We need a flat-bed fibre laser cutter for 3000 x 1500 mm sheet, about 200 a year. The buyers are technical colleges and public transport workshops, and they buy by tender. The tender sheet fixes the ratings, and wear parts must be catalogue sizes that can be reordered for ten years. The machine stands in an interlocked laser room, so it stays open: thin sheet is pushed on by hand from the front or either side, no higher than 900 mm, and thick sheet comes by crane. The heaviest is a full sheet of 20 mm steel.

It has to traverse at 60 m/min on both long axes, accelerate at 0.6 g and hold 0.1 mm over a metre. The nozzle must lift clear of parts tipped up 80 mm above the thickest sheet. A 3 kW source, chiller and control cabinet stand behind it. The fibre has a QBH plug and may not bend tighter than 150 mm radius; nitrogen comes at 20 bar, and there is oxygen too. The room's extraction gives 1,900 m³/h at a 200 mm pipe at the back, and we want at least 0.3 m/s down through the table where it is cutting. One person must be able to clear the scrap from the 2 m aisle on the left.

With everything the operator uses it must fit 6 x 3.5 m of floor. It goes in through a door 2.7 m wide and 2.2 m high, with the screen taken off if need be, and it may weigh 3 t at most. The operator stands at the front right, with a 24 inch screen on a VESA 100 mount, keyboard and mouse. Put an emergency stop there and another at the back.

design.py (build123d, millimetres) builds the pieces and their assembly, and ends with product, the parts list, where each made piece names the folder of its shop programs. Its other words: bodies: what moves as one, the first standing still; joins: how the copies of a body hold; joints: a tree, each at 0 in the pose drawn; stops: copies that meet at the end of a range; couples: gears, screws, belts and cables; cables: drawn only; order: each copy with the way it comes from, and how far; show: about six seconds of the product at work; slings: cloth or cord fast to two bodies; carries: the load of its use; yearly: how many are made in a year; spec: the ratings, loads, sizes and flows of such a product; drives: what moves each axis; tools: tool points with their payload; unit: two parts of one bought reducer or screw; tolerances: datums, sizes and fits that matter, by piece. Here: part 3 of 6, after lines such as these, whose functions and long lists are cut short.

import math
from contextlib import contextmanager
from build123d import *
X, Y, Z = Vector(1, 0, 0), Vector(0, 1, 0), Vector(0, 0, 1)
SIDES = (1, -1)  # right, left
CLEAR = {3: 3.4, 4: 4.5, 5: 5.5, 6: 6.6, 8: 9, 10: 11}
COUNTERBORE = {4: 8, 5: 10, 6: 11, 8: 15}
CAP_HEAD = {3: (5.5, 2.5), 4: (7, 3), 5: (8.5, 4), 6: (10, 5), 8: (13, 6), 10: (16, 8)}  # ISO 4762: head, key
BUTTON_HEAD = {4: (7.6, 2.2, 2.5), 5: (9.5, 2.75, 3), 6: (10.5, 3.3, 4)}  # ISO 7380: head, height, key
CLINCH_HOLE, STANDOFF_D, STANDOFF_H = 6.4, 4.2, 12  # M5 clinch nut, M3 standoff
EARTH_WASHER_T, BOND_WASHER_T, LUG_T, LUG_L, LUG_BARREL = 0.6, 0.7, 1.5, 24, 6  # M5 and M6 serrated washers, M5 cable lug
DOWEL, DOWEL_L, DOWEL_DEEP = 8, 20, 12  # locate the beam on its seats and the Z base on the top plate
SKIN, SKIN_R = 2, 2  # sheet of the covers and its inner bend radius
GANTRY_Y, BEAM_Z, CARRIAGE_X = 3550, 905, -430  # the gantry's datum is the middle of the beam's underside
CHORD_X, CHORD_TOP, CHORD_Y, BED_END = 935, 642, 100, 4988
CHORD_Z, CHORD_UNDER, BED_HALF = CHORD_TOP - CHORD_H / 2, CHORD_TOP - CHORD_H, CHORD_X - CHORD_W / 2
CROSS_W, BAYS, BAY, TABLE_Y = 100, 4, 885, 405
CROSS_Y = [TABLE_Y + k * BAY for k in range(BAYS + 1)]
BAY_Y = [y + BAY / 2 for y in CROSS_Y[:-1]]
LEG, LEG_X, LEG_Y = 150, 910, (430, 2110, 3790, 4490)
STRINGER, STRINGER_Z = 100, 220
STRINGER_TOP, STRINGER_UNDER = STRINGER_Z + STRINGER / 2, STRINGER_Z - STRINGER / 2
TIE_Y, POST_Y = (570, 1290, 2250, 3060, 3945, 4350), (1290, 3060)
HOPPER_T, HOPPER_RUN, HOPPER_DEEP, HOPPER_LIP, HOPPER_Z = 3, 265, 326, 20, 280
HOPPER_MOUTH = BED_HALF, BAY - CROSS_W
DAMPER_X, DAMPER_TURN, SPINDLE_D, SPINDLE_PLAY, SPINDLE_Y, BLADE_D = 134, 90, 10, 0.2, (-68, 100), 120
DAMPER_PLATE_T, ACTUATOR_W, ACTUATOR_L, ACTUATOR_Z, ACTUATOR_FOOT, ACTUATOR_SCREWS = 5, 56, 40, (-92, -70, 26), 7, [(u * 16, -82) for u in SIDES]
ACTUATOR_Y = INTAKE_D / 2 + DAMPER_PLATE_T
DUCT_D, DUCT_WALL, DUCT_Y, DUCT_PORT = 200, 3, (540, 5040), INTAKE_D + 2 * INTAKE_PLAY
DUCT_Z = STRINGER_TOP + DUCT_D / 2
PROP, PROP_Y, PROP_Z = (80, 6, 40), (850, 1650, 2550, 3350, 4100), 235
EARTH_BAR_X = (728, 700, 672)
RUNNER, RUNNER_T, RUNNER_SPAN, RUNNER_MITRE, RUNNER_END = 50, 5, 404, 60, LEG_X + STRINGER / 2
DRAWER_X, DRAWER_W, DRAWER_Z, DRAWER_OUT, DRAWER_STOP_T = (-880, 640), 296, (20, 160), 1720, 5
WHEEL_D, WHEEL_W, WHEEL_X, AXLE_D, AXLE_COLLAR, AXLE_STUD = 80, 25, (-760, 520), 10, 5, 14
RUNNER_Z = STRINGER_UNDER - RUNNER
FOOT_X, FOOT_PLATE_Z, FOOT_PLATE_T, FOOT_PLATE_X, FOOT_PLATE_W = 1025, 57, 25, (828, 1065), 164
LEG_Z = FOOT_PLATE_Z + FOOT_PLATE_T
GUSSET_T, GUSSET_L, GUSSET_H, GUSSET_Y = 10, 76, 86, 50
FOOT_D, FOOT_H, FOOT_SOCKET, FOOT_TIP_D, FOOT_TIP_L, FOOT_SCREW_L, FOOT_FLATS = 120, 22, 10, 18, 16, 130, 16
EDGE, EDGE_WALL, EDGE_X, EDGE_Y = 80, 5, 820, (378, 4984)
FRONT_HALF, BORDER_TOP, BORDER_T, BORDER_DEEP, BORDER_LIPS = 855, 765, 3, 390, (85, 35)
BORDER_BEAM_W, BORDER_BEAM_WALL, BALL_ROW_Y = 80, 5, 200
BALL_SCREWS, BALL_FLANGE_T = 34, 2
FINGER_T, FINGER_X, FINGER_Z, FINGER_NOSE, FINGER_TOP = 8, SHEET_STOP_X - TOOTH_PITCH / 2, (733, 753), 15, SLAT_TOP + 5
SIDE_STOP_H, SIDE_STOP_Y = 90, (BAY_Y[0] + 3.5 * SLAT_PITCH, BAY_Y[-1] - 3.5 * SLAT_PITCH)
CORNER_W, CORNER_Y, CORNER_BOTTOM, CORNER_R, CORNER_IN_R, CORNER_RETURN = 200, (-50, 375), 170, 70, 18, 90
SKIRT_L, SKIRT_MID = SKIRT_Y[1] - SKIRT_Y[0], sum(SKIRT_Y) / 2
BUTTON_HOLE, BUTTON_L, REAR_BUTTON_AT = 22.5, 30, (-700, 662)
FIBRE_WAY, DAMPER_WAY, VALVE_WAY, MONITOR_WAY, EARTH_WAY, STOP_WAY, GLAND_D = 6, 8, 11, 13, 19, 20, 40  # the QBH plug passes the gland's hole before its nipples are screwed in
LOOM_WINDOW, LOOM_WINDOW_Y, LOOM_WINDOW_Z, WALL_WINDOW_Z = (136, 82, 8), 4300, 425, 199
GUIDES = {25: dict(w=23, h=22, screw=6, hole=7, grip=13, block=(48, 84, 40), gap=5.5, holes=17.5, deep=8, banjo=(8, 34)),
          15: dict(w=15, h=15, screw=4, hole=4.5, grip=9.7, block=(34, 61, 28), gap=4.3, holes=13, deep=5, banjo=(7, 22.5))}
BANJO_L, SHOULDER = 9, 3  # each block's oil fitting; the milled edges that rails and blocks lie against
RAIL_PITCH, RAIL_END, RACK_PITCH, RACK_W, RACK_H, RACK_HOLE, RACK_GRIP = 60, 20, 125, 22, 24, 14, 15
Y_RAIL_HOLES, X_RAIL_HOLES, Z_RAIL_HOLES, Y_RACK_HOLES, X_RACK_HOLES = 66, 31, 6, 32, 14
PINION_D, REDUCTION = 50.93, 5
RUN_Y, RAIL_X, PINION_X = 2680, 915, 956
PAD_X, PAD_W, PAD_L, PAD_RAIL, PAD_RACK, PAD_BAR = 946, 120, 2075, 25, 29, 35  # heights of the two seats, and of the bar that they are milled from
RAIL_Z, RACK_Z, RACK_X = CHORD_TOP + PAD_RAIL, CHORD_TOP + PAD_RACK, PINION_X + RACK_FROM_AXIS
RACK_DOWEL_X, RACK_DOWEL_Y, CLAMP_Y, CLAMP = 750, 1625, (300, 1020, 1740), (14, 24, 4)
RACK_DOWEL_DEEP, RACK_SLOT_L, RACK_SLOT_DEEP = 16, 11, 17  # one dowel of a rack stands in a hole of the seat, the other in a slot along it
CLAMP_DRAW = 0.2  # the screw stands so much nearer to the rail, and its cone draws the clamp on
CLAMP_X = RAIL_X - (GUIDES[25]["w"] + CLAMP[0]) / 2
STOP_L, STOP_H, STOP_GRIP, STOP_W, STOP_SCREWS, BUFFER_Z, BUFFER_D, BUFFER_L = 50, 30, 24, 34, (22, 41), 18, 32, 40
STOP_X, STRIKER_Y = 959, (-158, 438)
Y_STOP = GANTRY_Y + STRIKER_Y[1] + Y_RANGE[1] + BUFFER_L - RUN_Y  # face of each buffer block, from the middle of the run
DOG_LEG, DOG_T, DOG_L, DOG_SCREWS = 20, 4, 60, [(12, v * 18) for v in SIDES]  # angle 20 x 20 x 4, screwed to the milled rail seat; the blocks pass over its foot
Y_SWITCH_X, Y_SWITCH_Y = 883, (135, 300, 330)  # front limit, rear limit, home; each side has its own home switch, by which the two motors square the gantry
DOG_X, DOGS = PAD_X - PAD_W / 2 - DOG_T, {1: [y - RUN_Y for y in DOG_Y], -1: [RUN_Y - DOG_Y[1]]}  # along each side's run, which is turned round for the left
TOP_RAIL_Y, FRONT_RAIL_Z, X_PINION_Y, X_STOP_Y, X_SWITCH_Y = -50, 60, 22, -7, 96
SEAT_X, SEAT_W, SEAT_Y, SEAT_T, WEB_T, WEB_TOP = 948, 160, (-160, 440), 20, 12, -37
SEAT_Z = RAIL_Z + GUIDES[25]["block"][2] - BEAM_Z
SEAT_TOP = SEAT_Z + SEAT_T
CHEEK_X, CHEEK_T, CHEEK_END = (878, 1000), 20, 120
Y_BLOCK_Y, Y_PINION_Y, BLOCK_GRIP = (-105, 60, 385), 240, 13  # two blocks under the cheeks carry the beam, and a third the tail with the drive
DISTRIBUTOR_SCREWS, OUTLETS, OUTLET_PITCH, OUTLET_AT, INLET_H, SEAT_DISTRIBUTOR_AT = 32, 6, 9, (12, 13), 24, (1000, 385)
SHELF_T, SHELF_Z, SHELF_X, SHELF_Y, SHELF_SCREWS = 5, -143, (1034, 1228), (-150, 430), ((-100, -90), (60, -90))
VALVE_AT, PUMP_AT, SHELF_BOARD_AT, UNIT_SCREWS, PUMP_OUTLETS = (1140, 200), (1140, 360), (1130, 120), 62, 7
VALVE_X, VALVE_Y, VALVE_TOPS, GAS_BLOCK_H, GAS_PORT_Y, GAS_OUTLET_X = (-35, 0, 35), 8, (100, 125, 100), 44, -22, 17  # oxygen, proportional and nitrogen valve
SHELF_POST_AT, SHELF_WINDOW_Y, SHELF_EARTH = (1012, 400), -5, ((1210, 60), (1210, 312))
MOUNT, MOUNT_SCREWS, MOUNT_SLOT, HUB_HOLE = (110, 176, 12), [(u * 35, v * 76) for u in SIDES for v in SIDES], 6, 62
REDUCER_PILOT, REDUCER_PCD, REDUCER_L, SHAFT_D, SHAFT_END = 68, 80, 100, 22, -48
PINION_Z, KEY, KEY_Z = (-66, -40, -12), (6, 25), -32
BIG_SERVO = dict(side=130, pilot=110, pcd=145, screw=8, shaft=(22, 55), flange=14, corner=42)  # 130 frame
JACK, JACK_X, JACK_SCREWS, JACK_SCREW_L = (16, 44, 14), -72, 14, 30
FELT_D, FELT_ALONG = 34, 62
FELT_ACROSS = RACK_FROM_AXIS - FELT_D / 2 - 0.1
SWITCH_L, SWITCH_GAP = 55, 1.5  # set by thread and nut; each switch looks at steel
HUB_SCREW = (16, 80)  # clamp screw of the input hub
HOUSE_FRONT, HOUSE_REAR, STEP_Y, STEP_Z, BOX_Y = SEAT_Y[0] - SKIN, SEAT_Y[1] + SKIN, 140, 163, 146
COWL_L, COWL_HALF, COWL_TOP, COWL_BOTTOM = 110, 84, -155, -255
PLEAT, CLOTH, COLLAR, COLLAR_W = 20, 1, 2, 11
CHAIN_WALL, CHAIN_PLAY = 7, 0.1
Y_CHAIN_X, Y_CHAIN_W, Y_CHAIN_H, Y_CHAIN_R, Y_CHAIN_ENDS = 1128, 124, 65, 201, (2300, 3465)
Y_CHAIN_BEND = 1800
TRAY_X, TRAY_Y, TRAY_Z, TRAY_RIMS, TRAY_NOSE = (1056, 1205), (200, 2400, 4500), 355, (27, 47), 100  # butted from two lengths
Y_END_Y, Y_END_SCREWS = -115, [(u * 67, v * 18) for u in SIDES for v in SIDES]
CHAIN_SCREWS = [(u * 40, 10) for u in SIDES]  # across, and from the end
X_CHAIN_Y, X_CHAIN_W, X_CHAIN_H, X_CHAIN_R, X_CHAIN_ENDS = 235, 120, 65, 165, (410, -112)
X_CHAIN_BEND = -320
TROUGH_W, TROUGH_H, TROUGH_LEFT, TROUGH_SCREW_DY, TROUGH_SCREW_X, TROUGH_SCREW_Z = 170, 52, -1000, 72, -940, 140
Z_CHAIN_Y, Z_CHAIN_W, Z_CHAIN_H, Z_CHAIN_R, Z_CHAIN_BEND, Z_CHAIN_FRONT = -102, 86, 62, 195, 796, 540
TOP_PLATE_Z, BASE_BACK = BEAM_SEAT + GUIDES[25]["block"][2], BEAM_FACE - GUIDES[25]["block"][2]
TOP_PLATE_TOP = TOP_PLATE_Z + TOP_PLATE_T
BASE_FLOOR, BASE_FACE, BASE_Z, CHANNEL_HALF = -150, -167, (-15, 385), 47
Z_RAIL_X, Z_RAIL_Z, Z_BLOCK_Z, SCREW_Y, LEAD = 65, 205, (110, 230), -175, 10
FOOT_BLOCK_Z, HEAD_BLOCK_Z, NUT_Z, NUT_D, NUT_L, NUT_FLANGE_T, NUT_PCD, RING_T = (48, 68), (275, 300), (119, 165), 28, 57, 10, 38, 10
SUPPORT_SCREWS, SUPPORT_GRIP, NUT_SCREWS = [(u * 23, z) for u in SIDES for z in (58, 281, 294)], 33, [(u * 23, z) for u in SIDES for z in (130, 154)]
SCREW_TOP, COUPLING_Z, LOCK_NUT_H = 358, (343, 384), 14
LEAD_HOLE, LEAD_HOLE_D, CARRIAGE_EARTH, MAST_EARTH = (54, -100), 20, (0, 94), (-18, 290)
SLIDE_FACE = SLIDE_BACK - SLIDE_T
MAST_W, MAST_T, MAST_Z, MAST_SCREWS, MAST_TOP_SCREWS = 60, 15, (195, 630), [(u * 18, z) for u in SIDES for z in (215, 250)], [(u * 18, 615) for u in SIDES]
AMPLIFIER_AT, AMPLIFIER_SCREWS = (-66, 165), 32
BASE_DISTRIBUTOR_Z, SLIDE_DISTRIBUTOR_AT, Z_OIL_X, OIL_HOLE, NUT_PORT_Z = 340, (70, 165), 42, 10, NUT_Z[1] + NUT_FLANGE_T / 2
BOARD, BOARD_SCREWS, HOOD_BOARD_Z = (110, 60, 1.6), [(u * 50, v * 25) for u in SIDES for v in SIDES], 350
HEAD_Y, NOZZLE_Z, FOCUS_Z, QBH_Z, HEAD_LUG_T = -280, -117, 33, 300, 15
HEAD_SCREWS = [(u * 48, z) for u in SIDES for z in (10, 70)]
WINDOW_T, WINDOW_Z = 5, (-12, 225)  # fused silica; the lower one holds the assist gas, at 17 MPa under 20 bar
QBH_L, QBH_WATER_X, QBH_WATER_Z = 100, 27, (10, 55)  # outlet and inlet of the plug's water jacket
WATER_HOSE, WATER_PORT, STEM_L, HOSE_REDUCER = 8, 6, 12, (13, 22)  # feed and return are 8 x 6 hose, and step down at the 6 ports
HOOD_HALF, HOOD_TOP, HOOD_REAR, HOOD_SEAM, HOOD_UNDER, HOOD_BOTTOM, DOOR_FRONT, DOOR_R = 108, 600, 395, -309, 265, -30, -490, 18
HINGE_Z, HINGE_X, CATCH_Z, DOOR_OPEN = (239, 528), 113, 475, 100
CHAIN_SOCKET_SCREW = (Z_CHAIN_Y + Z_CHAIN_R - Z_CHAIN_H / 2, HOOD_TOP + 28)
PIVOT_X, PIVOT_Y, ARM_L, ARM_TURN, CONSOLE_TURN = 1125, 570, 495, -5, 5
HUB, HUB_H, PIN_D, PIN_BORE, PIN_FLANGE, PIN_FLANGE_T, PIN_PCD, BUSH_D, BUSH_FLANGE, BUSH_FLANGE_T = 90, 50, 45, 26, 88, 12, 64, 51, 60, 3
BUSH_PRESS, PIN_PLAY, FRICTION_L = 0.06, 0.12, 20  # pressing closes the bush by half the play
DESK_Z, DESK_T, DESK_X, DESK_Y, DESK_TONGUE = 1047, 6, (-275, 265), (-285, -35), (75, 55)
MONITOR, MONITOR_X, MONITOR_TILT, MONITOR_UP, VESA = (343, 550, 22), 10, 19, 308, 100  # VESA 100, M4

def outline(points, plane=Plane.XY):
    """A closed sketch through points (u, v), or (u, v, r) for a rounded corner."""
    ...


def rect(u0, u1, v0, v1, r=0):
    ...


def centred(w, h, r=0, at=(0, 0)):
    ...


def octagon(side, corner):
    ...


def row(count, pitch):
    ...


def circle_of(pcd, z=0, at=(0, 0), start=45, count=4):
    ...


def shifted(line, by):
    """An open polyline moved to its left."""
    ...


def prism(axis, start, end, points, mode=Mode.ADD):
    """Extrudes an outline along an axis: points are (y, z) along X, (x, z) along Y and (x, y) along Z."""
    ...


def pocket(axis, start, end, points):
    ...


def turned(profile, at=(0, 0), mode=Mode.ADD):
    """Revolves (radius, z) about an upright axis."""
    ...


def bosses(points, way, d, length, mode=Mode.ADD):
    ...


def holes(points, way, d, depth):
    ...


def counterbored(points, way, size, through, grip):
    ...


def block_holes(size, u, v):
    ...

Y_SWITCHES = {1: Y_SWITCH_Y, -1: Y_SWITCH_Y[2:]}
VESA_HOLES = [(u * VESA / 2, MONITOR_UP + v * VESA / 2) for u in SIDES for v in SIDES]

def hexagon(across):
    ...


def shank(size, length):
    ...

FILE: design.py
def make_cap_screw(size, length):
    head, key = CAP_HEAD[size]
    with BuildPart() as screw:
        turned([*shank(size, length), (size / 2, 0), (head / 2, 0), (head / 2, size), (0, size)])
        pocket("Z", 0.45 * size, size, hexagon(key))
    return screw.part


def make_button_screw(size, length):
    head, high, key = BUTTON_HEAD[size]
    with BuildPart() as screw:
        turned([*shank(size, length), (size / 2, 0), (head / 2, 0), (head / 2, 0.15 * high), (0.42 * head, 0.55 * high), (0.22 * head, high), (0, high)])
        pocket("Z", 0.4 * high, high, hexagon(key))
    return screw.part


def make_countersunk_screw(size, length):
    with BuildPart() as screw:
        turned([*shank(size, length), (size / 2, -0.62 * size), (1.12 * size, 0), (0, 0)])
        pocket("Z", -0.44 * size, 0, hexagon(0.6 * size))
    return screw.part


def make_set_screw(size, length):
    with BuildPart() as screw:
        turned([*shank(size, length), (size / 2, 0), (0, 0)])
        pocket("Z", -0.6 * size, 0, hexagon(size / 2))
    return screw.part


def make_friction_screw():
    with BuildPart() as screw:
        turned([(0, -FRICTION_L), (2.75, -FRICTION_L), (2.75, 2 - FRICTION_L), (4, 3 - FRICTION_L), (4, 0), (0, 0)])
        pocket("Z", -5, 0, hexagon(4))
    return screw.part


def make_lock_nut():
    with BuildPart() as nut:
        prism("Z", 0, LOCK_NUT_H, centred(19, 19, 2))
        holes([(0, 0, 0)], Z, 12, LOCK_NUT_H)
    return nut.part


def make_nut(size, across, high):
    with BuildPart() as nut:
        prism("Z", 0, high, hexagon(across))
        holes([(0, 0, 0)], Z, size, high)
    return nut.part


def make_ring(bore, outside, high):
    with BuildPart() as ring:
        turned(rect(bore / 2, outside / 2, 0, high))
    return ring.part


def make_dowel(d, length):
    with BuildPart() as dowel:
        turned([(0, 0), (0.4 * d, 0), (d / 2, 0.1 * d), (d / 2, length - 0.1 * d), (0.4 * d, length), (0, length)])
    return dowel.part


def make_clinch_nut():
    with BuildPart() as nut:
        turned([(2.5, -0.9), (CLINCH_HOLE / 2, -0.9), (CLINCH_HOLE / 2, 0), (4.35, 0), (4.35, 2), (2.5, 2)])
    return nut.part


def rail_section(size, play=0):
    w, h = GUIDES[size]["w"] / 2 + play, GUIDES[size]["h"]
    half = [(w, 0), (w, 0.36 * h), (w - 0.12 * size, 0.5 * h), (w - 0.12 * size, 0.62 * h), (w, 0.76 * h), (w, h + play)]
    return half + [(-u, v) for u, v in half[::-1]]


def make_rail(size, count):
    guide, half = GUIDES[size], (count - 1) * RAIL_PITCH / 2 + RAIL_END
    with BuildPart() as rail:
        prism("Y", -half, half, rail_section(size))
        mouths = [(0, y, guide["h"]) for y in row(count, RAIL_PITCH)]
        holes(mouths, -Z, guide["hole"], guide["h"])
        holes(mouths, -Z, COUNTERBORE[guide["screw"]], guide["h"] - guide["grip"])
    return rail.part


def make_guide_block(size):
    guide = GUIDES[size]
    w, long, high = guide["block"]
    with BuildPart() as block:
        prism("Y", -0.35 * long, 0.35 * long, rect(-w / 2, w / 2, guide["gap"], high))
        prism("Y", -long / 2, long / 2, rect(0.5 - w / 2, w / 2 - 0.5, guide["gap"], high - 1))  # end caps and wipers
        bosses([(0, long / 2, guide["banjo"][1])], Y, guide["banjo"][0], BANJO_L)
        pocket("Y", -long / 2, long / 2, rail_section(size, 0.03))
        holes([(u, v, high) for u, v in block_holes(size, 0, 0)], -Z, guide["screw"], guide["deep"])
    return block.part


def make_rack(count, dowel):
    with BuildPart() as rack:
        prism("Y", -count * RACK_PITCH / 2, count * RACK_PITCH / 2, rect(0, RACK_W, 0, RACK_H))
        counterbored([(RACK_HOLE, y, RACK_H) for y in row(count, RACK_PITCH)], -Z, 6, RACK_H, RACK_GRIP)
        holes([(RACK_HOLE, v * dowel, 0) for v in SIDES], Z, DOWEL, RACK_H)
    return rack.part


def make_pinion():
    bottom, teeth, top = PINION_Z
    with BuildPart() as pinion:
        turned([(0, bottom), (PINION_D / 2, bottom), (PINION_D / 2, teeth), (22, teeth), (22, top), (0, top)])
        holes([(0, 0, top)], -Z, SHAFT_D, top - SHAFT_END)
        pocket("Z", SHAFT_END, top, rect(0, SHAFT_D / 2 + 2.8, -KEY[0] / 2, KEY[0] / 2))
        counterbored([(0, 0, bottom)], Z, 8, SHAFT_END - bottom, 8)
    return pinion.part


def key_seat(mode):
    prism("X", SHAFT_D / 2 - 3.5, SHAFT_D / 2 + 2.5, centred(*KEY, KEY[0] / 2, (0, KEY_Z)), mode)


def make_key():
    with BuildPart() as key:  # DIN 6885 A
        key_seat(Mode.ADD)
    return key.part


def make_reducer_case():
    with BuildPart() as case:
        turned([(0, -5), (REDUCER_PILOT / 2 - 0.02, -5), (REDUCER_PILOT / 2 - 0.02, 0), (45, 0), (45, 70), (0, 70)])
        prism("Z", 70, REDUCER_L, octagon(BIG_SERVO["side"], 8))
        turned([(0, -5), (SHAFT_D / 2 + 0.05, -5), (SHAFT_D / 2 + 0.05, 5), (28, 5), (28, 92), (BIG_SERVO["pilot"] / 2, 92), (BIG_SERVO["pilot"] / 2, REDUCER_L), (0, REDUCER_L)], mode=Mode.SUBTRACT)
        holes(circle_of(REDUCER_PCD), Z, 6, 14)
        holes(circle_of(BIG_SERVO["pcd"], REDUCER_L), -Z, 8, 16)
        holes([(HUB_SCREW[0], 0, HUB_SCREW[1])], Y, 10, BIG_SERVO["side"] / 2)  # for the key
    return case.part


def make_reducer_output():
    with BuildPart() as output:
        turned([(0, SHAFT_END), (SHAFT_D / 2, SHAFT_END), (SHAFT_D / 2, 5.05), (27.95, 5.05), (27.95, 30), (0, 30)])
        key_seat(Mode.SUBTRACT)
        holes([(0, 0, SHAFT_END)], Z, 8, 20)
    return output.part


def make_reducer_input():
    with BuildPart() as sun:
        turned([(0, 30.1), (27.95, 30.1), (27.95, 44), (22, 44), (22, 90), (0, 90)])
        holes([(0, 0, 90)], -Z, BIG_SERVO["shaft"][0], 48)
        pocket("Z", 62, 90, rect(0, 22, -1, 1))  # clamp hub
        holes([(HUB_SCREW[0], 0, HUB_SCREW[1])], -Y, 5, 22)
        counterbored([(HUB_SCREW[0], 22, HUB_SCREW[1])], -Y, 5, 22, 6)
    return sun.part


def servo_plugs(frame, length):
    """Tops of the power and the encoder plug."""
    return [(frame["side"] / 2 + 18, v * frame["side"] * 0.2, length - 25) for v in SIDES]


def make_servo(frame, length):
    side, spigot = frame["side"], frame["pilot"] / 2 - 0.02
    with BuildPart() as case:
        prism("Z", 0, frame["flange"], octagon(side, side / 16))
        prism("Z", frame["flange"], length - 28, octagon(side, frame["corner"]))
        turned([(0, -3), (spigot, -3), (spigot, 0), (0.38 * side, 0), (0.38 * side, length - 2), (0.38 * side - 2, length), (0, length)])  # spigot and encoder cap
        for x, y, z in servo_plugs(frame, length):
            bosses([(x, y, z)], -Z, side * 0.1 + 9, 45)
            bosses([(x, y, z - 33)], -X, side * 0.1 + 7, 25)
        holes(circle_of(frame["pcd"]), Z, CLEAR[frame["screw"]], frame["flange"])
        holes([(0, 0, -3)], Z, frame["shaft"][0] + 0.1, 20)
        holes([(0, 0, 15)], Z, side / 2 + 0.1, length - 50)
    return case.part


def make_rotor(frame, length):
    (d, out), r = frame["shaft"], frame["side"] / 4
    with BuildPart() as rotor:
        turned([(0, -out), (d / 2, -out), (d / 2, 15.05), (r, 15.05), (r, length - 35.05), (0, length - 35.05)])
    return rotor.part


def make_felt_pinion():
    with BuildPart() as felt:  # on its hollow axle, which screws into the plate above
        turned([(0, -34), (FELT_D / 2, -34), (FELT_D / 2, -12), (8, -12), (8, 0), (4, 0), (4, 14), (0, 14)])
    return felt.part


def make_buffer():
    with BuildPart() as buffer:
        turned([(0, -10), (3, -10), (3, 0), (BUFFER_D / 2, 0), (BUFFER_D / 2, BUFFER_L, 4), (0, BUFFER_L)])
    return buffer.part


def make_limit_switch():
    with BuildPart() as switch:
        turned([(0, 0), (5.5, 0), (6, 0.5), (6, SWITCH_L - 5), (4, SWITCH_L), (0, SWITCH_L)])
    return switch.part


def make_ball_screw():
    with BuildPart() as screw:  # ends for BF12 and BK12
        turned([(0, FOOT_BLOCK_Z[0] + 6), (5, FOOT_BLOCK_Z[0] + 6), (5, FOOT_BLOCK_Z[1]), (8, FOOT_BLOCK_Z[1]), (8, HEAD_BLOCK_Z[0]), (6, HEAD_BLOCK_Z[0]), (6, HEAD_BLOCK_Z[1] + LOCK_NUT_H), (5, HEAD_BLOCK_Z[1] + LOCK_NUT_H), (5, SCREW_TOP), (0, SCREW_TOP)])
    return screw.part


def make_ball_nut():
    with BuildPart() as nut:
        turned([(8.05, NUT_FLANGE_T - NUT_L), (13.98, NUT_FLANGE_T - NUT_L), (13.98, 0), (24, 0), (24, NUT_FLANGE_T), (8.05, NUT_FLANGE_T)])
        for v in SIDES:
            pocket("Z", 0, NUT_FLANGE_T, centred(50, 10, at=(0, v * 24.8)))
        holes(circle_of(NUT_PCD) + circle_of(NUT_PCD, start=0, count=2), Z, CLEAR[5], NUT_FLANGE_T)
        holes([(0, -20, NUT_FLANGE_T / 2)], Y, 5, 6)  # oil port
    return nut.part


def make_screw_support(span):
    floor = BASE_FLOOR - SCREW_Y
    with BuildPart() as support:
        prism("Z", *span, [(-30, floor), (-30, floor - SUPPORT_GRIP), (-17, floor - SUPPORT_GRIP), (-17, -18), (17, -18), (17, floor - SUPPORT_GRIP), (30, floor - SUPPORT_GRIP), (30, floor)])
        holes([(0, 0, span[0])], Z, 19, span[1] - span[0])
        holes([(0, 0, span[0] + 2)], Z, 28, span[1] - span[0] - 4)
        holes([(x, floor, z) for x, z in SUPPORT_SCREWS if span[0] < z < span[1]], -Y, CLEAR[6], SUPPORT_GRIP)
    return support.part


def make_support_bearing(span, bore):
    low, high = span
    with BuildPart() as bearing:  # whole bearings and spacers, in one
        turned([(bore / 2, low), (9, low), (9, low + 2.03), (13.97, low + 2.03), (13.97, high - 2.03), (9, high - 2.03), (9, high), (bore / 2, high)])
    return bearing.part


def make_coupling():
    low, high = COUPLING_Z
    with BuildPart() as coupling:
        turned([(5, low), (16, low), (16, low + 14), (13, low + 14), (13, high - 14), (16, high - 14), (16, high), (7, high), (7, high - 16), (5, high - 16)])
    return coupling.part


HEAD_BACK = SLIDE_FACE - HEAD_Y
GAS_DROP = 14
GAS_PORT, SENSE_PORT, FOCUS_PORT, WATER_PORTS = (44, 0, -32), (-48, 0, -45), (0, 42, 165), [(s * 40, 0, 185) for s in SIDES]
QBH_OUT, QBH_IN = ((QBH_WATER_X, 0, QBH_Z + z) for z in QBH_WATER_Z)
WATER_ENDS = QBH_IN, WATER_PORTS[1]  # of the feed and the return

def make_cutting_head():
    with BuildPart() as head:
        turned([(0, -98), (22, -98), (32, -90), (32, -88), (0, -88)])  # sensor cone and lock ring
        prism("Z", -88, -31, centred(68, 68, 10))
        prism("Z", -31, -29, centred(64, 64, 8))
        prism("Z", -29, 10, centred(68, 68, 4))  # drawer housing
        prism("Z", 10, 190, centred(62, 66, 4))
        turned([(0, 190), (28, 190), (28, 250), (21, 252), (21, QBH_Z), (0, QBH_Z)])  # collimator and fibre socket
        prism("Z", 0, FOCUS_PORT[2] - 15, rect(-25, 25, 30, HEAD_BACK - HEAD_LUG_T))  # focus servo
        bosses([FOCUS_PORT], -Z, 14, 15)
        prism("Y", HEAD_BACK - HEAD_LUG_T, HEAD_BACK, rect(-40, 40, -8, 88))
        for x, z in HEAD_SCREWS:
            prism("Y", HEAD_BACK - HEAD_LUG_T, HEAD_BACK, centred(26, 22, 10, (x * 0.94, z)))
        prism("Z", GAS_PORT[2] - 24, GAS_PORT[2], rect(30, 53, -10, 10, 3))
        prism("Z", SENSE_PORT[2] - 30, SENSE_PORT[2], rect(-60, -30, -12, 12, 3))
        for x, y, z in WATER_PORTS:
            prism("Z", z - 22, z, centred(20, 12, 3, (x * 0.92, y)))
        holes([(x, HEAD_BACK, z) for x, z in HEAD_SCREWS], -Y, CLEAR[6], HEAD_LUG_T)
        turned([(0, -98), (14, -98), (14, -92), (8, -92), (13.5, -30), (13.5, FOCUS_Z - 22.5), (24, FOCUS_Z - 22.5), (24, FOCUS_Z + 22.5), (13.5, FOCUS_Z + 22.5), (13.5, 150), (15, 150), (15, 158), (13.5, 158),
                (13.5, WINDOW_Z[1]), (15, WINDOW_Z[1]), (15, WINDOW_Z[1] + WINDOW_T), (13.5, WINDOW_Z[1] + WINDOW_T), (13.5, QBH_Z - 45), (15, QBH_Z - 45), (15, QBH_Z), (0, QBH_Z)], mode=Mode.SUBTRACT)  # beam path
        pocket("Z", -20, -2, rect(-26, 26, -34, 26))
        holes([GAS_PORT], -Z, 8, GAS_DROP + 4)  # the assist gas comes in under the lower window
        holes([(0, 0, GAS_PORT[2] - GAS_DROP)], X, 6, GAS_PORT[0])
        holes(WATER_PORTS, -Z, WATER_PORT, STEM_L)
    return head.part


def make_window_drawer():
    with BuildPart() as drawer:
        prism("Z", -20, -2, rect(-26, 26, -34, 26))
        bosses([(s * 19, -34, -11) for s in SIDES], -Y, 9, 5)  # its two screws
        holes([(0, 0, -20)], Z, 27, 18)
        holes([(0, 0, WINDOW_Z[0])], Z, 30, WINDOW_T)
    return drawer.part


def make_optic(thick):
    with BuildPart() as optic:
        bosses([(0, 0, 0)], Z, 30, thick)
    return optic.part


def make_focus_cell():
    with BuildPart() as cell:
        turned([(13.5, -10), (23.95, -10), (23.95, 10), (13.5, 10), (13.5, 4), (15, 4), (15, -4), (13.5, -4)])
    return cell.part


def make_ceramic_ring():
    with BuildPart() as ring:
        turned([(5.5, -104), (12, -104), (14, -101), (14, -92), (5.5, -92)])
    return ring.part


def make_nozzle():
    with BuildPart() as nozzle:
        turned([(0.75, 0), (2.5, 0), (14, 9), (14, 13), (5.5, 13), (5.5, 18), (4, 18)])
    return nozzle.part


def make_fibre_plug():
    with BuildPart() as plug:
        turned([(0, -45), (15, -45), (15, 0), (17, 0), (17, 60), (8, QBH_L), (0, QBH_L)])
        for z, way in zip(QBH_WATER_Z, SIDES):  # two elbow nipples for 6 hose
            bosses([(QBH_WATER_X, 0, z)], way * Z, 10, 18)
            bosses([(0, 0, z + way * 13)], X, 8, QBH_WATER_X)
            holes([(QBH_WATER_X, 0, z)], way * Z, WATER_PORT, STEM_L)
    return plug.part


def make_hose_reducer():
    d, high = HOSE_REDUCER
    with BuildPart() as reducer:  # its stem goes into a push-in port
        turned([(2, -STEM_L), (WATER_PORT / 2, -STEM_L), (WATER_PORT / 2, 0), (d / 2, 3), (d / 2, high), (WATER_HOSE / 2, high), (WATER_HOSE / 2, 6), (2, 6)])
    return reducer.part


def make_amplifier():
    with BuildPart() as amplifier:
        prism("Y", -3, 0, centred(30, 2 * AMPLIFIER_SCREWS + 12, 3))
        prism("Y", -32, -3, centred(30, 50, 2))
        holes([(0, 0, v * AMPLIFIER_SCREWS) for v in SIDES], -Y, CLEAR[4], 3)
    return amplifier.part


def unit_foot():
    prism("Z", 0, 4, centred(2 * UNIT_SCREWS + 16, 70, 4))
    holes([(s * UNIT_SCREWS, 0, 0) for s in SIDES], Z, CLEAR[5], 4)


def make_gas_valves():
    with BuildPart() as valves:  # oxygen passes its solenoid and the proportional valve, nitrogen only its own solenoid; each joins the outlet by a check valve
        unit_foot()
        prism("Z", 4, GAS_BLOCK_H, centred(104, 64, 2))
        for x, high in zip(VALVE_X, VALVE_TOPS):
            prism("Z", GAS_BLOCK_H, high, centred(28, 40, 4, (x, VALVE_Y)))
        for x in VALVE_X[1:]:  # caps of the check valves
            prism("Y", -38, -32, [(x + u, GAS_BLOCK_H / 2 + v) for u, v in hexagon(17)])
    return valves.part


def make_oil_pump():
    with BuildPart() as pump:
        unit_foot()
        prism("Z", 4, 130, centred(100, 90, 12))
        prism("Z", 130, 190, centred(104, 94, 6))
        bosses([(-25, 0, 190)], Z, 30, 12)
    return pump.part


def make_oil_distributor():
    with BuildPart() as block:
        prism("Z", 0, 3, centred(20, 2 * DISTRIBUTOR_SCREWS + 12, 3))
        prism("Z", 3, INLET_H - 4, centred(16, OUTLETS * OUTLET_PITCH))
        bosses([(0, 0, INLET_H)], -Z, 8, 4)
        bosses([(OUTLET_AT[0], y, OUTLET_AT[1]) for y in row(OUTLETS, OUTLET_PITCH)], -X, 7, 4)
        holes([(0, v * DISTRIBUTOR_SCREWS, 0) for v in SIDES], Z, CLEAR[4], 3)
    return block.part


def make_damper_actuator():
    foot, low, top = ACTUATOR_Z
    with BuildPart() as case:
        prism("Y", ACTUATOR_Y, ACTUATOR_Y + ACTUATOR_L, rect(-ACTUATOR_W / 2, ACTUATOR_W / 2, low, top, 4))
        prism("Y", ACTUATOR_Y, ACTUATOR_Y + ACTUATOR_FOOT, rect(-ACTUATOR_W / 2, ACTUATOR_W / 2, foot, top, 4))
        holes([(0, ACTUATOR_Y, 0)], Y, 18.1, ACTUATOR_L)
        holes([(0, ACTUATOR_Y + 5, 0)], Y, 26.1, ACTUATOR_L - 10)
        holes([(x, ACTUATOR_Y, z) for x, z in ACTUATOR_SCREWS], Y, CLEAR[4], ACTUATOR_FOOT)
    return case.part


def make_actuator_hub():
    with BuildPart() as hub:
        bosses([(0, ACTUATOR_Y + 1, 0)], Y, 18, ACTUATOR_L - 1)
        bosses([(0, ACTUATOR_Y + 5.05, 0)], Y, 26, ACTUATOR_L - 10.1)
        holes([(0, ACTUATOR_Y, 0)], Y, SPINDLE_D, ACTUATOR_L)
    return hub.part


def make_wheel_axle():
    end = AXLE_COLLAR + WHEEL_W + 0.1
    with BuildPart() as axle:
        turned([*shank(AXLE_D, AXLE_STUD), (AXLE_D / 2, 0), (12, 0), (12, AXLE_COLLAR), (5.97, AXLE_COLLAR), (5.97, end), (10, end), (10, end + 3), (0, end + 3)])
    return axle.part


def make_drawer_wheel():
    low, high = AXLE_COLLAR + 0.05, AXLE_COLLAR + WHEEL_W + 0.05
    with BuildPart() as wheel:
        turned([(6, low), (WHEEL_D / 2, low, 3), (WHEEL_D / 2, high, 3), (6, high)])
    return wheel.part


def make_ball_transfer():
    with BuildPart() as unit:
        prism("Z", 0, BALL_FLANGE_T, [(-60, 0, 9), (0, -30, 26), (60, 0, 9), (0, 30, 26)])
        turned([(0, 0), (25, 0), (25, 18), (22, 27), (14, 33), (0, 33)])
        with Locations((0, 0, 27)):
            Sphere(15)
        holes([(s * BALL_SCREWS, 0, 0) for s in SIDES], Z, CLEAR[5], BALL_FLANGE_T)
    return unit.part


def make_bellows(line, length, folds):
    """Pleated cloth along +z, with a stiff collar at each end; the pleats flatten as it is drawn out."""
    step = (length - 2 * COLLAR) / (2 * folds)
    with BuildPart() as bellows:
        sections = [shifted(line, depth) + shifted(line, depth + CLOTH)[::-1] for depth in (0, math.sqrt(PLEAT ** 2 - step ** 2))]
        loft([outline(sections[k % 2], Plane.XY.offset(COLLAR + k * step)) for k in range(2 * folds + 1)], ruled=True)
        for z in (0, length - COLLAR):
            prism("Z", z, z + COLLAR, line + shifted(line, COLLAR_W)[::-1])
    return bellows.part


Y_BELLOWS_L = GANTRY_Y + HOUSE_FRONT - COWL_L - CORNER_Y[1], BED_END - GANTRY_Y - HOUSE_REAR - COWL_L


def make_chain(w, h, r, upper, lower, screws):
    """A drag chain about the middle of its bend, its two runs along +y; screws are its end link's tapped holes."""
    def band(out, inner):
        return [(upper, out), (-out, out, out), (-out, -out, out), (lower, -out), (lower, -inner), (-inner, -inner, inner), (-inner, inner, inner), (upper, inner)]

    with BuildPart() as chain:
        prism("X", -w / 2, w / 2, band(r, r - h))
        pocket("X", CHAIN_WALL - w / 2, w / 2 - CHAIN_WALL, band(r - CHAIN_WALL, r - h + CHAIN_WALL))
        for at, way in screws:
            holes([at], way, 5, CHAIN_WALL)
    return chain.part


Y_RUNS = [end - Y_CHAIN_BEND for end in Y_CHAIN_ENDS[::-1]]
X_RUNS = [end - X_CHAIN_BEND for end in X_CHAIN_ENDS[::-1]]
Z_RUNS = [Z_CHAIN_BEND - HOOD_TOP, Z_CHAIN_BEND - Z_CHAIN_FRONT]
Y_CHAIN_HOLES = [((u, Y_RUNS[1] - v, -Y_CHAIN_R), Z) for u, v in CHAIN_SCREWS]
X_CHAIN_HOLES = [((u, X_RUNS[0] - v, X_CHAIN_R), -Z) for u, v in CHAIN_SCREWS]
Z_CHAIN_HOLES = [((s * Z_CHAIN_W / 2, Z_CHAIN_BEND - CHAIN_SOCKET_SCREW[1], Z_CHAIN_R - Z_CHAIN_H / 2), -s * X) for s in SIDES]
Y_END_WEB = BEAM_Z + SHELF_Z - TRAY_Z - 2 * Y_CHAIN_R - CHAIN_PLAY
Z_END_WEB = SLIDE_FACE - MAST_T - (Z_CHAIN_Y - Z_CHAIN_R + Z_CHAIN_H) - CHAIN_PLAY


def make_y_chain_end():
    inner = Y_CHAIN_W / 2 + CHAIN_PLAY
    with BuildPart() as end:
        prism("Y", -30, 30, rect(-inner - 10, inner + 10, -Y_CHAIN_H, 0))
        pocket("Y", -30, 30, rect(-inner, inner, -Y_CHAIN_H, -Y_END_WEB))
        holes([(u, v, 0) for u, v in Y_END_SCREWS], -Z, 5, 12)
    return end.part


def make_x_chain_end():
    inner, outer = X_CHAIN_W / 2 + CHAIN_PLAY, TROUGH_W / 2 - 6
    with BuildPart() as end:
        prism("X", -30, 30, rect(-outer, outer, 0, 12))
        prism("X", -30, 30, rect(-inner - 5, inner + 5, 0, 48))
        pocket("X", -30, 30, rect(-inner, inner, CHAIN_PLAY / 2, 48))
        holes([(0, v * TROUGH_SCREW_DY, 0) for v in SIDES], Z, 5, 12)
    return end.part


def make_z_chain_end():
    inner = Z_CHAIN_W / 2 + CHAIN_PLAY
    with BuildPart() as end:
        prism("Z", -35, 15, rect(-inner - 5, inner + 5, -Z_END_WEB - Z_CHAIN_H, 0))
        pocket("Z", -35, 15, rect(-inner, inner, -Z_END_WEB - Z_CHAIN_H, -Z_END_WEB))
        holes([(x, 0, 0) for x, _ in MAST_TOP_SCREWS], -Y, 6, Z_END_WEB)
    return end.part


def make_hinge_leaf(on_door):
    face, way = HOOD_HALF - HINGE_X, -1 if on_door else 1
    with BuildPart() as leaf:
        prism("X", face, face + 3, rect(*sorted((way * 6, way * 26)), -23, 23))
        span = (0.1, 23) if on_door else (-23, 0)
        prism("Z", *span, rect(face + 0.5, face + 3, *sorted((way * 2, way * 7))))
        bosses([(0, 0, span[0])], Z, 9, span[1] - span[0])
        bosses([(0, 0, 0)], Z, 5.1 if on_door else 5, 20 + on_door, Mode.SUBTRACT if on_door else Mode.ADD)
    return leaf.part


def make_door_catch():
    with BuildPart() as catch:
        prism("X", -10, 0, rect(3, 31, -52, 52, 4))
        prism("X", -14, -10, rect(8, 26, 0, 44, 4))
    return catch.part


def make_catch_strike():
    with BuildPart() as strike:
        prism("X", -8, 0, rect(-17, 3, -18, 18, 2))
    return strike.part


def make_grommet():
    w, h, r = LOOM_WINDOW
    with BuildPart() as grommet:
        prism("X", -SKIN, 0, centred(w, h, r))
        prism("X", 0, 2, centred(w + 12, h + 12, r + 6))
        pocket("X", -SKIN, 2, centred(w - 4, h - 4, r - 2))
    return grommet.part


def make_cable_clip(deep, long, high, w, h):
    with BuildPart() as clip:
        prism("Y", -long / 2, long / 2, [(0, -high / 2), (0, high / 2), (-deep, high / 2, 6), (-deep, -high / 2, 6)])
        pocket("Y", -long / 2, long / 2, centred(w, h, w / 2, (-deep / 2, 0)))
    return clip.part


def make_panel_fitting(size, outside, length, mouth, deep):
    with BuildPart() as fitting:
        bosses([(0, 0, 0)], -Z, size, 10)
        bosses([(0, 0, 0)], Z, outside, length)
        prism("Z", 0, 6, hexagon(size + 4))
        holes([(0, 0, length)], -Z, mouth, deep)
    return fitting.part


def make_fibre_gland():
    r = GLAND_D / 2
    with BuildPart() as gland:
        turned([(0, -15), (r, -15), (r, 0), (r + 1, 0), (r + 1, 36, 8), (0, 36)])
        prism("Z", 0, 7, hexagon(46))
        holes([(0, 0, -15)], Z, 10, 51)
    return gland.part


def make_earth_terminal():
    with BuildPart() as terminal:  # M20 x 1.5, with an M8 stud outside
        turned([(0, -10), (10, -10), (10, 0), (4, 0), (4, 26), (0, 26)])
        prism("Z", 0, 6, hexagon(24))
    return terminal.part


def make_earth_lug():
    with BuildPart() as lug:
        prism("Z", 0, LUG_T, rect(-4.5, 4.5, -5, 9, 3))
        with Locations((0, 7, LUG_BARREL / 2)):
            Cylinder(LUG_BARREL / 2, LUG_L - 7, rotation=(-90, 0, 0), align=(Align.CENTER, Align.CENTER, Align.MIN))
        holes([(0, 0, 0)], Z, 5.3, LUG_T)
        holes([(0, LUG_L, LUG_BARREL / 2)], -Y, 4, 10)
    return lug.part


def make_cable_bush():
    r = PIN_BORE / 2
    with BuildPart() as bush:  # its ribs are drawn as pressed in
        turned([(r - 2.5, -3, 1), (r + 0.04, -3), (r + 0.04, 0), (r + 0.8, 0), (r + 0.8, 1.5), (r - 2.5, 1.5, 1)])
    return bush.part


def make_monitor():
    w, h, t = MONITOR
    with BuildPart() as monitor:
        prism("Z", 0, t, centred(w, h, 10))
        pocket("Z", t - 1.5, t, centred(w - 36, h - 30))
        holes([(u, v - MONITOR_UP, 0) for u, v in VESA_HOLES], Z, 4, 10)
    return monitor.part


def make_keyboard():
    with BuildPart() as keyboard:
        prism("Z", 0, 10, centred(298, 122, 6))
        extrude([outline(centred(16, 16, at=(u, v)), Plane.XY.offset(10)) for u in row(14, 20) for v in row(5, 21)], 6, Z)
    return keyboard.part


def make_mouse():
    with BuildPart() as mouse:
        with BuildSketch():
            Ellipse(35, 58)
            split(bisect_by=Plane.YZ)
        revolve(axis=Axis.Y)
        split(bisect_by=Plane.XY)
    return mouse.part


def make_stop_button():
    with BuildPart() as button:  # for a 22 hole
        turned([(0, -BUTTON_L), (10, -BUTTON_L), (10, -16), (11, -16), (11, 0), (15, 0), (15, 10), (9, 10), (9, 18), (20, 18), (20, 30, 8), (0, 30)])
    return button.part


# ---- The build: where each copy goes, what it moves with, and in which order it is put on
AT, BODIES, JOINS, ORDER, SERVO_FLANGES = {}, {"bed": []}, [], [], {}
benches = [ORDER]
GANTRY = Location((0, GANTRY_Y, BEAM_Z))
CARRIAGE = GANTRY * Location((CARRIAGE_X, 0, 0))
SWING = Location((PIVOT_X, PIVOT_Y, 0), (0, 0, ARM_TURN))
DESK = Location((SWING * Location((ARM_L, 0, DESK_Z + DESK_T))).position, (0, 0, CONSOLE_TURN))
TURNED_OVER, TURNED_ROUND = Location((0, 0, 0), (0, 180, 0)), Location((0, 0, 0), (0, 0, 180))


def pose(at, z=Z, x=None):
    return Plane(origin=at, x_dir=x, z_dir=z).location


def over(s, at):
    """On side s, turned over for the left."""
    return Location((s * at[0], *at[1:])) * (TURNED_OVER if s < 0 else Location())


def about(s, at):
    """On side s, turned round for the left."""
    return Location((s * at[0], *at[1:])) * (TURNED_ROUND if s < 0 else Location())


EARTH_POINTS = {"bed": [pose((x, BED_END - CROSS_W / 2, CHORD_UNDER), -Z, X) for x in EARTH_BAR_X], "gantry": [GANTRY * pose((*at, SHELF_Z + SHELF_T), Z, -X) for at in SHELF_EARTH],
                "carriage": [CARRIAGE * Location((*CARRIAGE_EARTH, TOP_PLATE_TOP))], "slide": [CARRIAGE * pose((MAST_EARTH[0], SLIDE_FACE - MAST_T, MAST_EARTH[1]), -Y, X)]}


def spots(frame, points, way=Z):
    return [frame * pose(p, way) for p in points]


def heading(frame, way=Z):
    return [round(v, 4) for v in (frame * Location(way)).position - frame.position]


def place(name, body, places):
    """Records copies of a piece, and gives their names."""
    known, places = AT.setdefault(name, []), [places] if isinstance(places, Location) else list(places)
    names = [f"{name}-{len(known) + k + 1}" for k in range(len(places))]
    known.extend(places)
    BODIES.setdefault(body, []).extend(names)
    return names


def step(names, way, travel, then=()):
    benches[-1].append({"put": names, **({"path": [list(Vector(way) * travel), *map(list, then)]} if then else {"from": list(way), "travel": travel})})
    return names


def put(name, body, places, way=Z, travel=300, then=()):
    return step(place(name, body, places), way, travel, then)


def drive_in(name, body, places, travel=60, then=()):
    """Screws, nuts and pins come along their own axes."""
    names, ways = place(name, body, places), [heading(at) for at in AT[name][-len(places):]]
    for way in sorted(set(map(tuple, ways))):
        step([n for n, w in zip(names, ways) if tuple(w) == way], way, travel, then)
    return names


def join(how, these, those):
    JOINS.extend([a, b, how] for a in these for b in those)


def pair(how, these, those):
    JOINS.extend([a, b, how] for a, b in zip(these, those))


def clinch(body, sheet, places):
    join("press", drive_in("Clinch nut", body, places, 15), sheet)


def earth(body):
    for name, up in (("Earth lock washer", 0), ("Earth lug", EARTH_WASHER_T), ("Earth screw", EARTH_WASHER_T + LUG_T)):
        drive_in(name, body, [at * Location((0, 0, up)) for at in EARTH_POINTS[body]], 30)


def bonded(name, size, body, places):
    """Screws on serrated washers, which bite through the coat and so earth the sheet."""
    washer, t = {5: ("Earth lock washer", EARTH_WASHER_T), 6: ("Bonding washer", BOND_WASHER_T)}[size]
    drive_in(washer, body, places, 30)
    drive_in(name, body, [at * Location((0, 0, t)) for at in places], 30)


def distributor(body, frame):
    put("Oil distributor", body, frame, heading(frame), 40)
    drive_in("Small screw", body, spots(frame, [(0, v * DISTRIBUTOR_SCREWS, 3) for v in SIDES]), 20)


def grommet(body, sheet, at, then=()):
    join("glue", sheet, put("Grommet", body, at, heading(at, X), 20, then))


def cable_bush(body, sheet, at):
    join("press", sheet, drive_in("Cable bush", body, [at], 10))


def weld_tabs(body, sheet, frame, x, out, tabs):
    """Tabs with clinch nuts for a service panel whose inner face lies at x; gives the places of its screws."""
    frames = [frame * pose((x, *at), out, toward.cross(out)) for at, toward in tabs]
    names = drive_in("Panel tab", body, frames, 40)
    join("weld", sheet, names)
    pair("press", drive_in("Clinch nut", body, [at * pose((0, 0, -SKIN), -Z) for at in frames], 15), names)
    return [at * Location((0, 0, SKIN)) for at in frames]


@contextmanager
def bench(name, way=Z, travel=600, then=()):
    """What is put on inside is built aside, and goes on as one."""
    benches.append([])
    yield
    steps = benches.pop()
    benches[-1].append({"group": name, "steps": steps})
    step(["@" + name], way, travel, then)


DAMPERS = {f"{hand} damper {k + 1}": about(s, (DAMPER_X, y, DUCT_Z)) for s, hand in zip(SIDES, ("right", "left")) for k, y in enumerate(BAY_Y)}  # the control opens the one under the head and the next on its path
BLADE_TURN = {name: DAMPER_TURN * name.endswith(str(BAYS)) for name in DAMPERS}


def weld_hoppers(chords, crosses, duct, hoods):
    for s, hand in zip(SIDES, ("right", "left")):
        intakes = []
        for name in (f"{hand} damper {k + 1}" for k in range(BAYS)):
            at, blade_at = DAMPERS[name], DAMPERS[name] * Location((0, 0, 0), (0, BLADE_TURN[name], 0))
            with bench(name + " intake", s * X, 100):
                intakes += put("Fume intake", "bed", at)
                join("weld", intakes[-1:], put("Damper plate", "bed", at, s * Y, 40))
                join("weld", put("Damper spindle", name, blade_at, s * Y, 180), put("Damper blade", name, blade_at, s * X, 200))
        join("weld", duct, intakes)
        middles, (wide, deep) = [about(s, (BED_HALF / 2, y, HOPPER_Z)) for y in BAY_Y], (side / 2 - HOPPER_RUN for side in HOPPER_MOUTH)
        inner = put("Hopper port side", "bed", [at * pose((-wide, 0, 0), Z, Y) for at in middles], s * X, 150, [Z * 500])
        outer = put("Hopper side", "bed", [at * pose((wide, 0, 0), Z, -Y) for at in middles], Z, 60, [-s * X * 100, Z * 450])
        front, rear = (put("Hopper", "bed", [at * pose((0, v * deep, 0), Z, v * X) for at in middles], Z, 500) for v in (-s, s))
        join("weld", outer, chords[s])
        for these, those in ((inner, intakes), (front, crosses), (rear, crosses[1:]), (inner + outer + front + rear, hoods * 4), (front + rear, inner * 2), (front + rear, outer * 2)):
            pair("weld", these, those)


def weld_bed():
    # The bed is stress relieved at 600 C before its pads are milled
    chords = {1: put("Top chord", "bed", over(1, (CHORD_X, SKIRT_MID, CHORD_Z)))}
    crosses = put("Cross tube", "bed", [Location((0, y, CHORD_Z)) for y in CROSS_Y], -X)
    ends = put("End tube", "bed", [Location((0, y, CHORD_Z)) for y in (BALL_ROW_Y, BED_END - CROSS_W / 2)], -X)
    chords[-1] = put("Top chord", "bed", over(-1, (CHORD_X, SKIRT_MID, CHORD_Z)), -X)
    stringers = {}
    for s in SIDES:
        join("weld", chords[s], crosses + ends + put("Chord cap", "bed", Location((s * CHORD_X, CHORD_Y, CHORD_Z)), -Y, 50))
        legs = put("Leg", "bed", [Location((s * LEG_X, y, LEG_Z)) for y in LEG_Y], s * X)
        between = [Location((s * LEG_X, (a + b) / 2, STRINGER_Z)) for a, b in zip(LEG_Y, LEG_Y[1:])]
        stringers[s] = put("Long stringer", "bed", between[:2], s * X) + put("Short stringer", "bed", between[2], s * X)
        posts = put("Frame post", "bed", [Location((s * LEG_X, y, STRINGER_TOP)) for y in POST_Y], s * X)
        plates = put("Foot plate", "bed", [about(s, (FOOT_X, y, FOOT_PLATE_Z)) for y in LEG_Y], s * X, 400)
        gussets = put("Foot gusset", "bed", [about(s, (LEG_X + LEG / 2, y + v * GUSSET_Y, LEG_Z)) for v in SIDES for y in LEG_Y], s * X)
        props = put("Skirt prop", "bed", [about(s, (LEG_X + STRINGER / 2, y, PROP_Z)) for y in PROP_Y], s * X)
        pair("weld", props, [stringers[s][sum(y > leg for leg in LEG_Y) - 1] for y in PROP_Y])
        join("weld", chords[s], legs + posts)
        for these, those in ((legs, stringers[s]), (legs[1:], stringers[s]), (posts, stringers[s]), (plates, legs), (gussets, legs * 2), (gussets, plates * 2)):
            pair("weld", these, those)
    ties = put("Tie", "bed", [Location((0, y, STRINGER_Z)) for y in TIE_Y], -Z, 120)
    runners = put("Drawer runner", "bed", [Location((0, y, RUNNER_Z)) * about(v, (0, 0, 0)) * Location((0, -RUNNER_SPAN / 2, 0)) for y in BAY_Y for v in SIDES], -Z, 100)
    for s in SIDES:
        pair("weld", ties, [stringers[s][sum(y > leg for leg in LEG_Y) - 1] for y in TIE_Y])
        pair("weld", runners, [stringers[s][y > LEG_Y[1]] for y in BAY_Y for _ in SIDES])
    hoods = put("Drawer hood", "bed", [Location((0, y, STRINGER_UNDER)) for y in BAY_Y], -X, 1700)
    stops = put("Drawer stop", "bed", [Location((DRAWER_X[1], y, RUNNER_Z)) for y in BAY_Y], X, 350)
    for side in (runners[::2], runners[1::2]):
        pair("weld", hoods + stops, side * 2)
    with bench("fume duct", Y, 4650):
        at = Location((0, DUCT_Y[0], DUCT_Z))
        duct = put("Fume duct", "bed", at)
        join("weld", duct, put("Duct cap", "bed", at, -Y, 50))
    join("weld", duct, ties)
    weld_hoppers(chords, crosses, duct, hoods)
    for s in SIDES:
        edge = put("Table edge", "bed", Location((s * EDGE_X, EDGE_Y[0], CHORD_TOP + EDGE / 2)))
        join("weld", edge, crosses + ends[1:])
        pads = [put(name, "bed", about(s, (PAD_X, RUN_Y, CHORD_TOP)))[0] for name in ("Rail pad", "Mirrored rail pad")]
        join("weld", pads, chords[s])
        if s < 0:
            join("weld", put("Side stop", "bed", [Location((EDGE / 2 - EDGE_X, y, FINGER_TOP)) for y in SIDE_STOP_Y]), edge)
    join("weld", put("Border beam", "bed", Location((0, BALL_ROW_Y, (CHORD_TOP + BORDER_TOP - BORDER_T) / 2))), ends[:1])
    join("weld", put("Console bracket", "bed", Location((PIVOT_X, PIVOT_Y, STRINGER_TOP)), X, 400), stringers[1][:1])
    earth("bed")
    feet = [(s * FOOT_X, y) for s in SIDES for y in LEG_Y]
    screws = put("Levelling screw", "bed", [Location((*at, FOOT_H - FOOT_SOCKET)) for at in feet], Z, 150)
    put("Foot nut", "bed", [Location((*at, LEG_Z)) for at in feet], Z, 80)
    pair("rests", screws, put("Foot pad", "bed", [Location((*at, 0)) for at in feet], -Z, 30))


def fit_dampers():
    for k, (name, at) in enumerate(DAMPERS.items()):
        hub, from_below = place("Actuator hub", name, at), [Z * -250] * (k not in (BAYS - 1, BAYS))  # the two at the ends come in along the duct
        step(place("Damper actuator", "bed", at) + hub, heading(at, Y), 150, from_below)
        join("clamp", hub, [f"Damper spindle-{k + 1}"])
        drive_in("Small screw", "bed", spots(at, [(x, ACTUATOR_Y + ACTUATOR_FOOT, z) for x, z in ACTUATOR_SCREWS], Y), 150, from_below)


def lay_rail(name, block, size, count, body, frame, rider, blocks, travel):
    """A rail along the frame's y, its screws, and its blocks run on from the end, their oil fittings toward each other."""
    put(name, body, frame, heading(frame), 100)
    drive_in("Rail screw" if size == 25 else "Z rail screw", body, spots(frame, [(0, y, GUIDES[size]["grip"]) for y in row(count, RAIL_PITCH)]))
    put(block, rider, [frame * about(1 if y == min(blocks) else -1, (0, y, 0)) for y in blocks], heading(frame, Y), travel)


def lay_rack(name, count, body, frame):
    rack = put(name, body, frame, Z, 100)
    drive_in("Rail screw", body, spots(frame, [(RACK_HOLE, y, RACK_GRIP) for y in row(count, RACK_PITCH)]))
    return rack


def stop_blocks(body, frames, buffered):
    put("Stop block", body, frames, heading(frames[0]), 80)
    drive_in("Stop screw", body, [at for frame in frames for at in spots(frame, [(d, 0, STOP_GRIP) for d in STOP_SCREWS])], 40)
    if buffered:
        drive_in("Buffer", body, [frame * pose((0, 0, BUFFER_Z), -X) for frame in frames], 40)


def switches(body, faces, nut_from_face):
    drive_in("Limit switch", body, faces, 70)
    drive_in("Switch nut", body, [at * Location((0, 0, nut_from_face)) for at in faces], 45)


def jack(body, frame):
    put("Jack block", body, frame * Location((JACK_X, 0, 0)), Z, 60)
    drive_in("Jack block screw", body, spots(frame, [(JACK_X, v * JACK_SCREWS, JACK[2]) for v in SIDES]))
    drive_in("Jack screw", body, spots(frame, [(-MOUNT[0] / 2 - JACK_SCREW_L, 0, MOUNT[2] / 2)], -X), 35)
    drive_in("Jack nut", body, spots(frame, [(JACK_X - JACK[0] / 2, 0, MOUNT[2] / 2)], -X), 15)


def servo_drive(axis, label, body, frame):
    face = frame * Location((0, 0, MOUNT[2]))
    flange = SERVO_FLANGES[label] = face * Location((0, 0, REDUCER_L), (0, 0, 180 * (axis == "X")))
    with bench(label + " drive", Z, 500):
        put("Reducer plate", body, frame)
        sun, output = place("Reducer input", label + " rotor", face), place("Reducer output", label + " pinion", face)
        step(place("Reducer", body, face) + sun + output, Z, 100)
        drive_in("Reducer screw", body, spots(frame, circle_of(REDUCER_PCD, MOUNT[2] - 5.5), -Z))
        put("Key", label + " pinion", face, heading(face, X), 20)
        put(axis + " pinion", label + " pinion", face, -Z, 60)
        drive_in("Pinion screw", label + " pinion", spots(face, [(0, 0, SHAFT_END - 8)], -Z))
        rotor = place(axis + " rotor", label + " rotor", flange)
        step(place(axis + " servo", body, flange) + rotor, Z, 80)
        drive_in("Hub screw", label + " rotor", spots(face, [(HUB_SCREW[0], 6, HUB_SCREW[1])], Y), 80)
        join("clamp", sun, rotor)
        drive_in("Servo screw", body, spots(flange, circle_of(BIG_SERVO["pcd"], BIG_SERVO["flange"])))
    drive_in("Mount washer", body, spots(frame, [(*at, MOUNT[2]) for at in MOUNT_SCREWS]), 20)
    drive_in("Mount screw", body, spots(frame, [(*at, MOUNT[2] + 1.6) for at in MOUNT_SCREWS]))


def standoffs(body, sheet, frame):
    """Clinched in for a junction board; the frame lies on the sheet's far face."""
    join("press", put("Standoff", body, spots(frame, [(*at, 0) for at in BOARD_SCREWS]), heading(frame, -Z), 20), sheet)


def board(body, frame, travel=60, then=()):
    put("Junction board", body, frame * Location((0, 0, STANDOFF_H)), heading(frame), travel, then)
    drive_in("Board screw", body, spots(frame, [(*at, STANDOFF_H + BOARD[2]) for at in BOARD_SCREWS]), travel, then)


Y_DRIVES = {s: GANTRY * about(s, (PINION_X, Y_PINION_Y, SEAT_TOP)) for s in SIDES}
X_DRIVE = CARRIAGE * Location((0, X_PINION_Y, TOP_PLATE_TOP), (0, 0, 90))
Y_LABEL = {1: "right Y", -1: "left Y"}
Y_SWITCH_Z = RAIL_Z + DOG_LEG + SWITCH_GAP - BEAM_Z
DISTRIBUTORS = {"gantry": GANTRY * Location((-SEAT_DISTRIBUTOR_AT[0], SEAT_DISTRIBUTOR_AT[1], SEAT_TOP)), "carriage": CARRIAGE * pose((0, BASE_BACK, BASE_DISTRIBUTOR_Z), Y, -Z),
                "slide": CARRIAGE * pose((SLIDE_DISTRIBUTOR_AT[0], SLIDE_FACE, SLIDE_DISTRIBUTOR_AT[1]), -Y, -X)}

def fit_y_axis():
    for s in SIDES:
        run = about(s, (0, RUN_Y, 0))
        lay_rail("Y rail", "Y block", 25, Y_RAIL_HOLES, "bed", Location((s * RAIL_X, RUN_Y, RAIL_Z)), "gantry", [GANTRY_Y + y - RUN_Y for y in Y_BLOCK_Y], 1300)
        clamps = [(CLAMP_X, v * y, RAIL_Z) for y in CLAMP_Y for v in SIDES]
        put("Rail clamp", "bed", [run * Location(at) for at in clamps], Z, 60)
        drive_in("Clamp screw", "bed", spots(run, [(x + CLAMP_DRAW, y, z + CLAMP[2] + CLAMP_DRAW) for x, y, z in clamps]))
        put("Limit dog", "bed", [run * Location((DOG_X, y, RAIL_Z)) for y in DOGS[s]], Z, 60)
        drive_in("Clamp screw", "bed", spots(run, [(DOG_X + u, y + v, RAIL_Z + DOG_T) for y in DOGS[s] for u, v in DOG_SCREWS]))
        rack = lay_rack("Y rack", Y_RACK_HOLES, "bed", run * Location((RACK_X, 0, RACK_Z)))
        dowels = drive_in("Rack dowel", "bed", spots(run, [(RACK_X + RACK_HOLE, v * RACK_DOWEL_Y, RACK_Z - RACK_DOWEL_DEEP) for v in SIDES]))
        pair("press", dowels, [f"Rail pad-{1 + (s < 0)}"] + rack)
        stop_blocks("bed", [pose((s * STOP_X, RUN_Y + v * Y_STOP, RACK_Z), Z, v * Y) for v in (-1, 1)], True)
    for s in SIDES:
        with bench(Y_LABEL[s] + " seat"):
            base = put("Right seat base" if s > 0 else "Left seat base", "gantry", GANTRY * Location((s * SEAT_X, 0, SEAT_Z)))
            cheeks = put("Seat cheek", "gantry", [GANTRY * Location((s * x, 0, 0)) for x in CHEEK_X])
            cross = put("Seat cross web", "gantry", GANTRY * about(s, (CHEEK_X[0] + CHEEK_T / 2, CHEEK_END - WEB_T, SEAT_TOP)))
            webs = put("Seat end web", "gantry", [GANTRY * Location((s * SEAT_X, y + way * WEB_T / 2, SEAT_TOP)) for y, way in zip(SEAT_Y, SIDES)])
            join("weld", base, cheeks + cross + webs)
            join("weld", cheeks, cross + webs[:1])
            stop_blocks("gantry", [GANTRY * pose((s * STOP_X, y, SEAT_Z), -Z, way * Y) for y, way in zip(STRIKER_Y, SIDES)], False)
            put("Felt pinion", "gantry", GANTRY * Location((s * (PINION_X + FELT_ACROSS), Y_PINION_Y + FELT_ALONG, SEAT_Z)), -Z, 40)
        drive_in("Block screw", "gantry", spots(GANTRY, [(s * x, y, SEAT_Z + BLOCK_GRIP) for at in Y_BLOCK_Y for x, y in block_holes(25, RAIL_X, at)]))
        jack("gantry", Y_DRIVES[s])
        switches("gantry", spots(GANTRY, [(s * Y_SWITCH_X, y, Y_SWITCH_Z) for y in Y_SWITCHES[s]]), SEAT_TOP - Y_SWITCH_Z)
        if s < 0:
            distributor("gantry", DISTRIBUTORS["gantry"])
        servo_drive("Y", Y_LABEL[s], "gantry", Y_DRIVES[s])
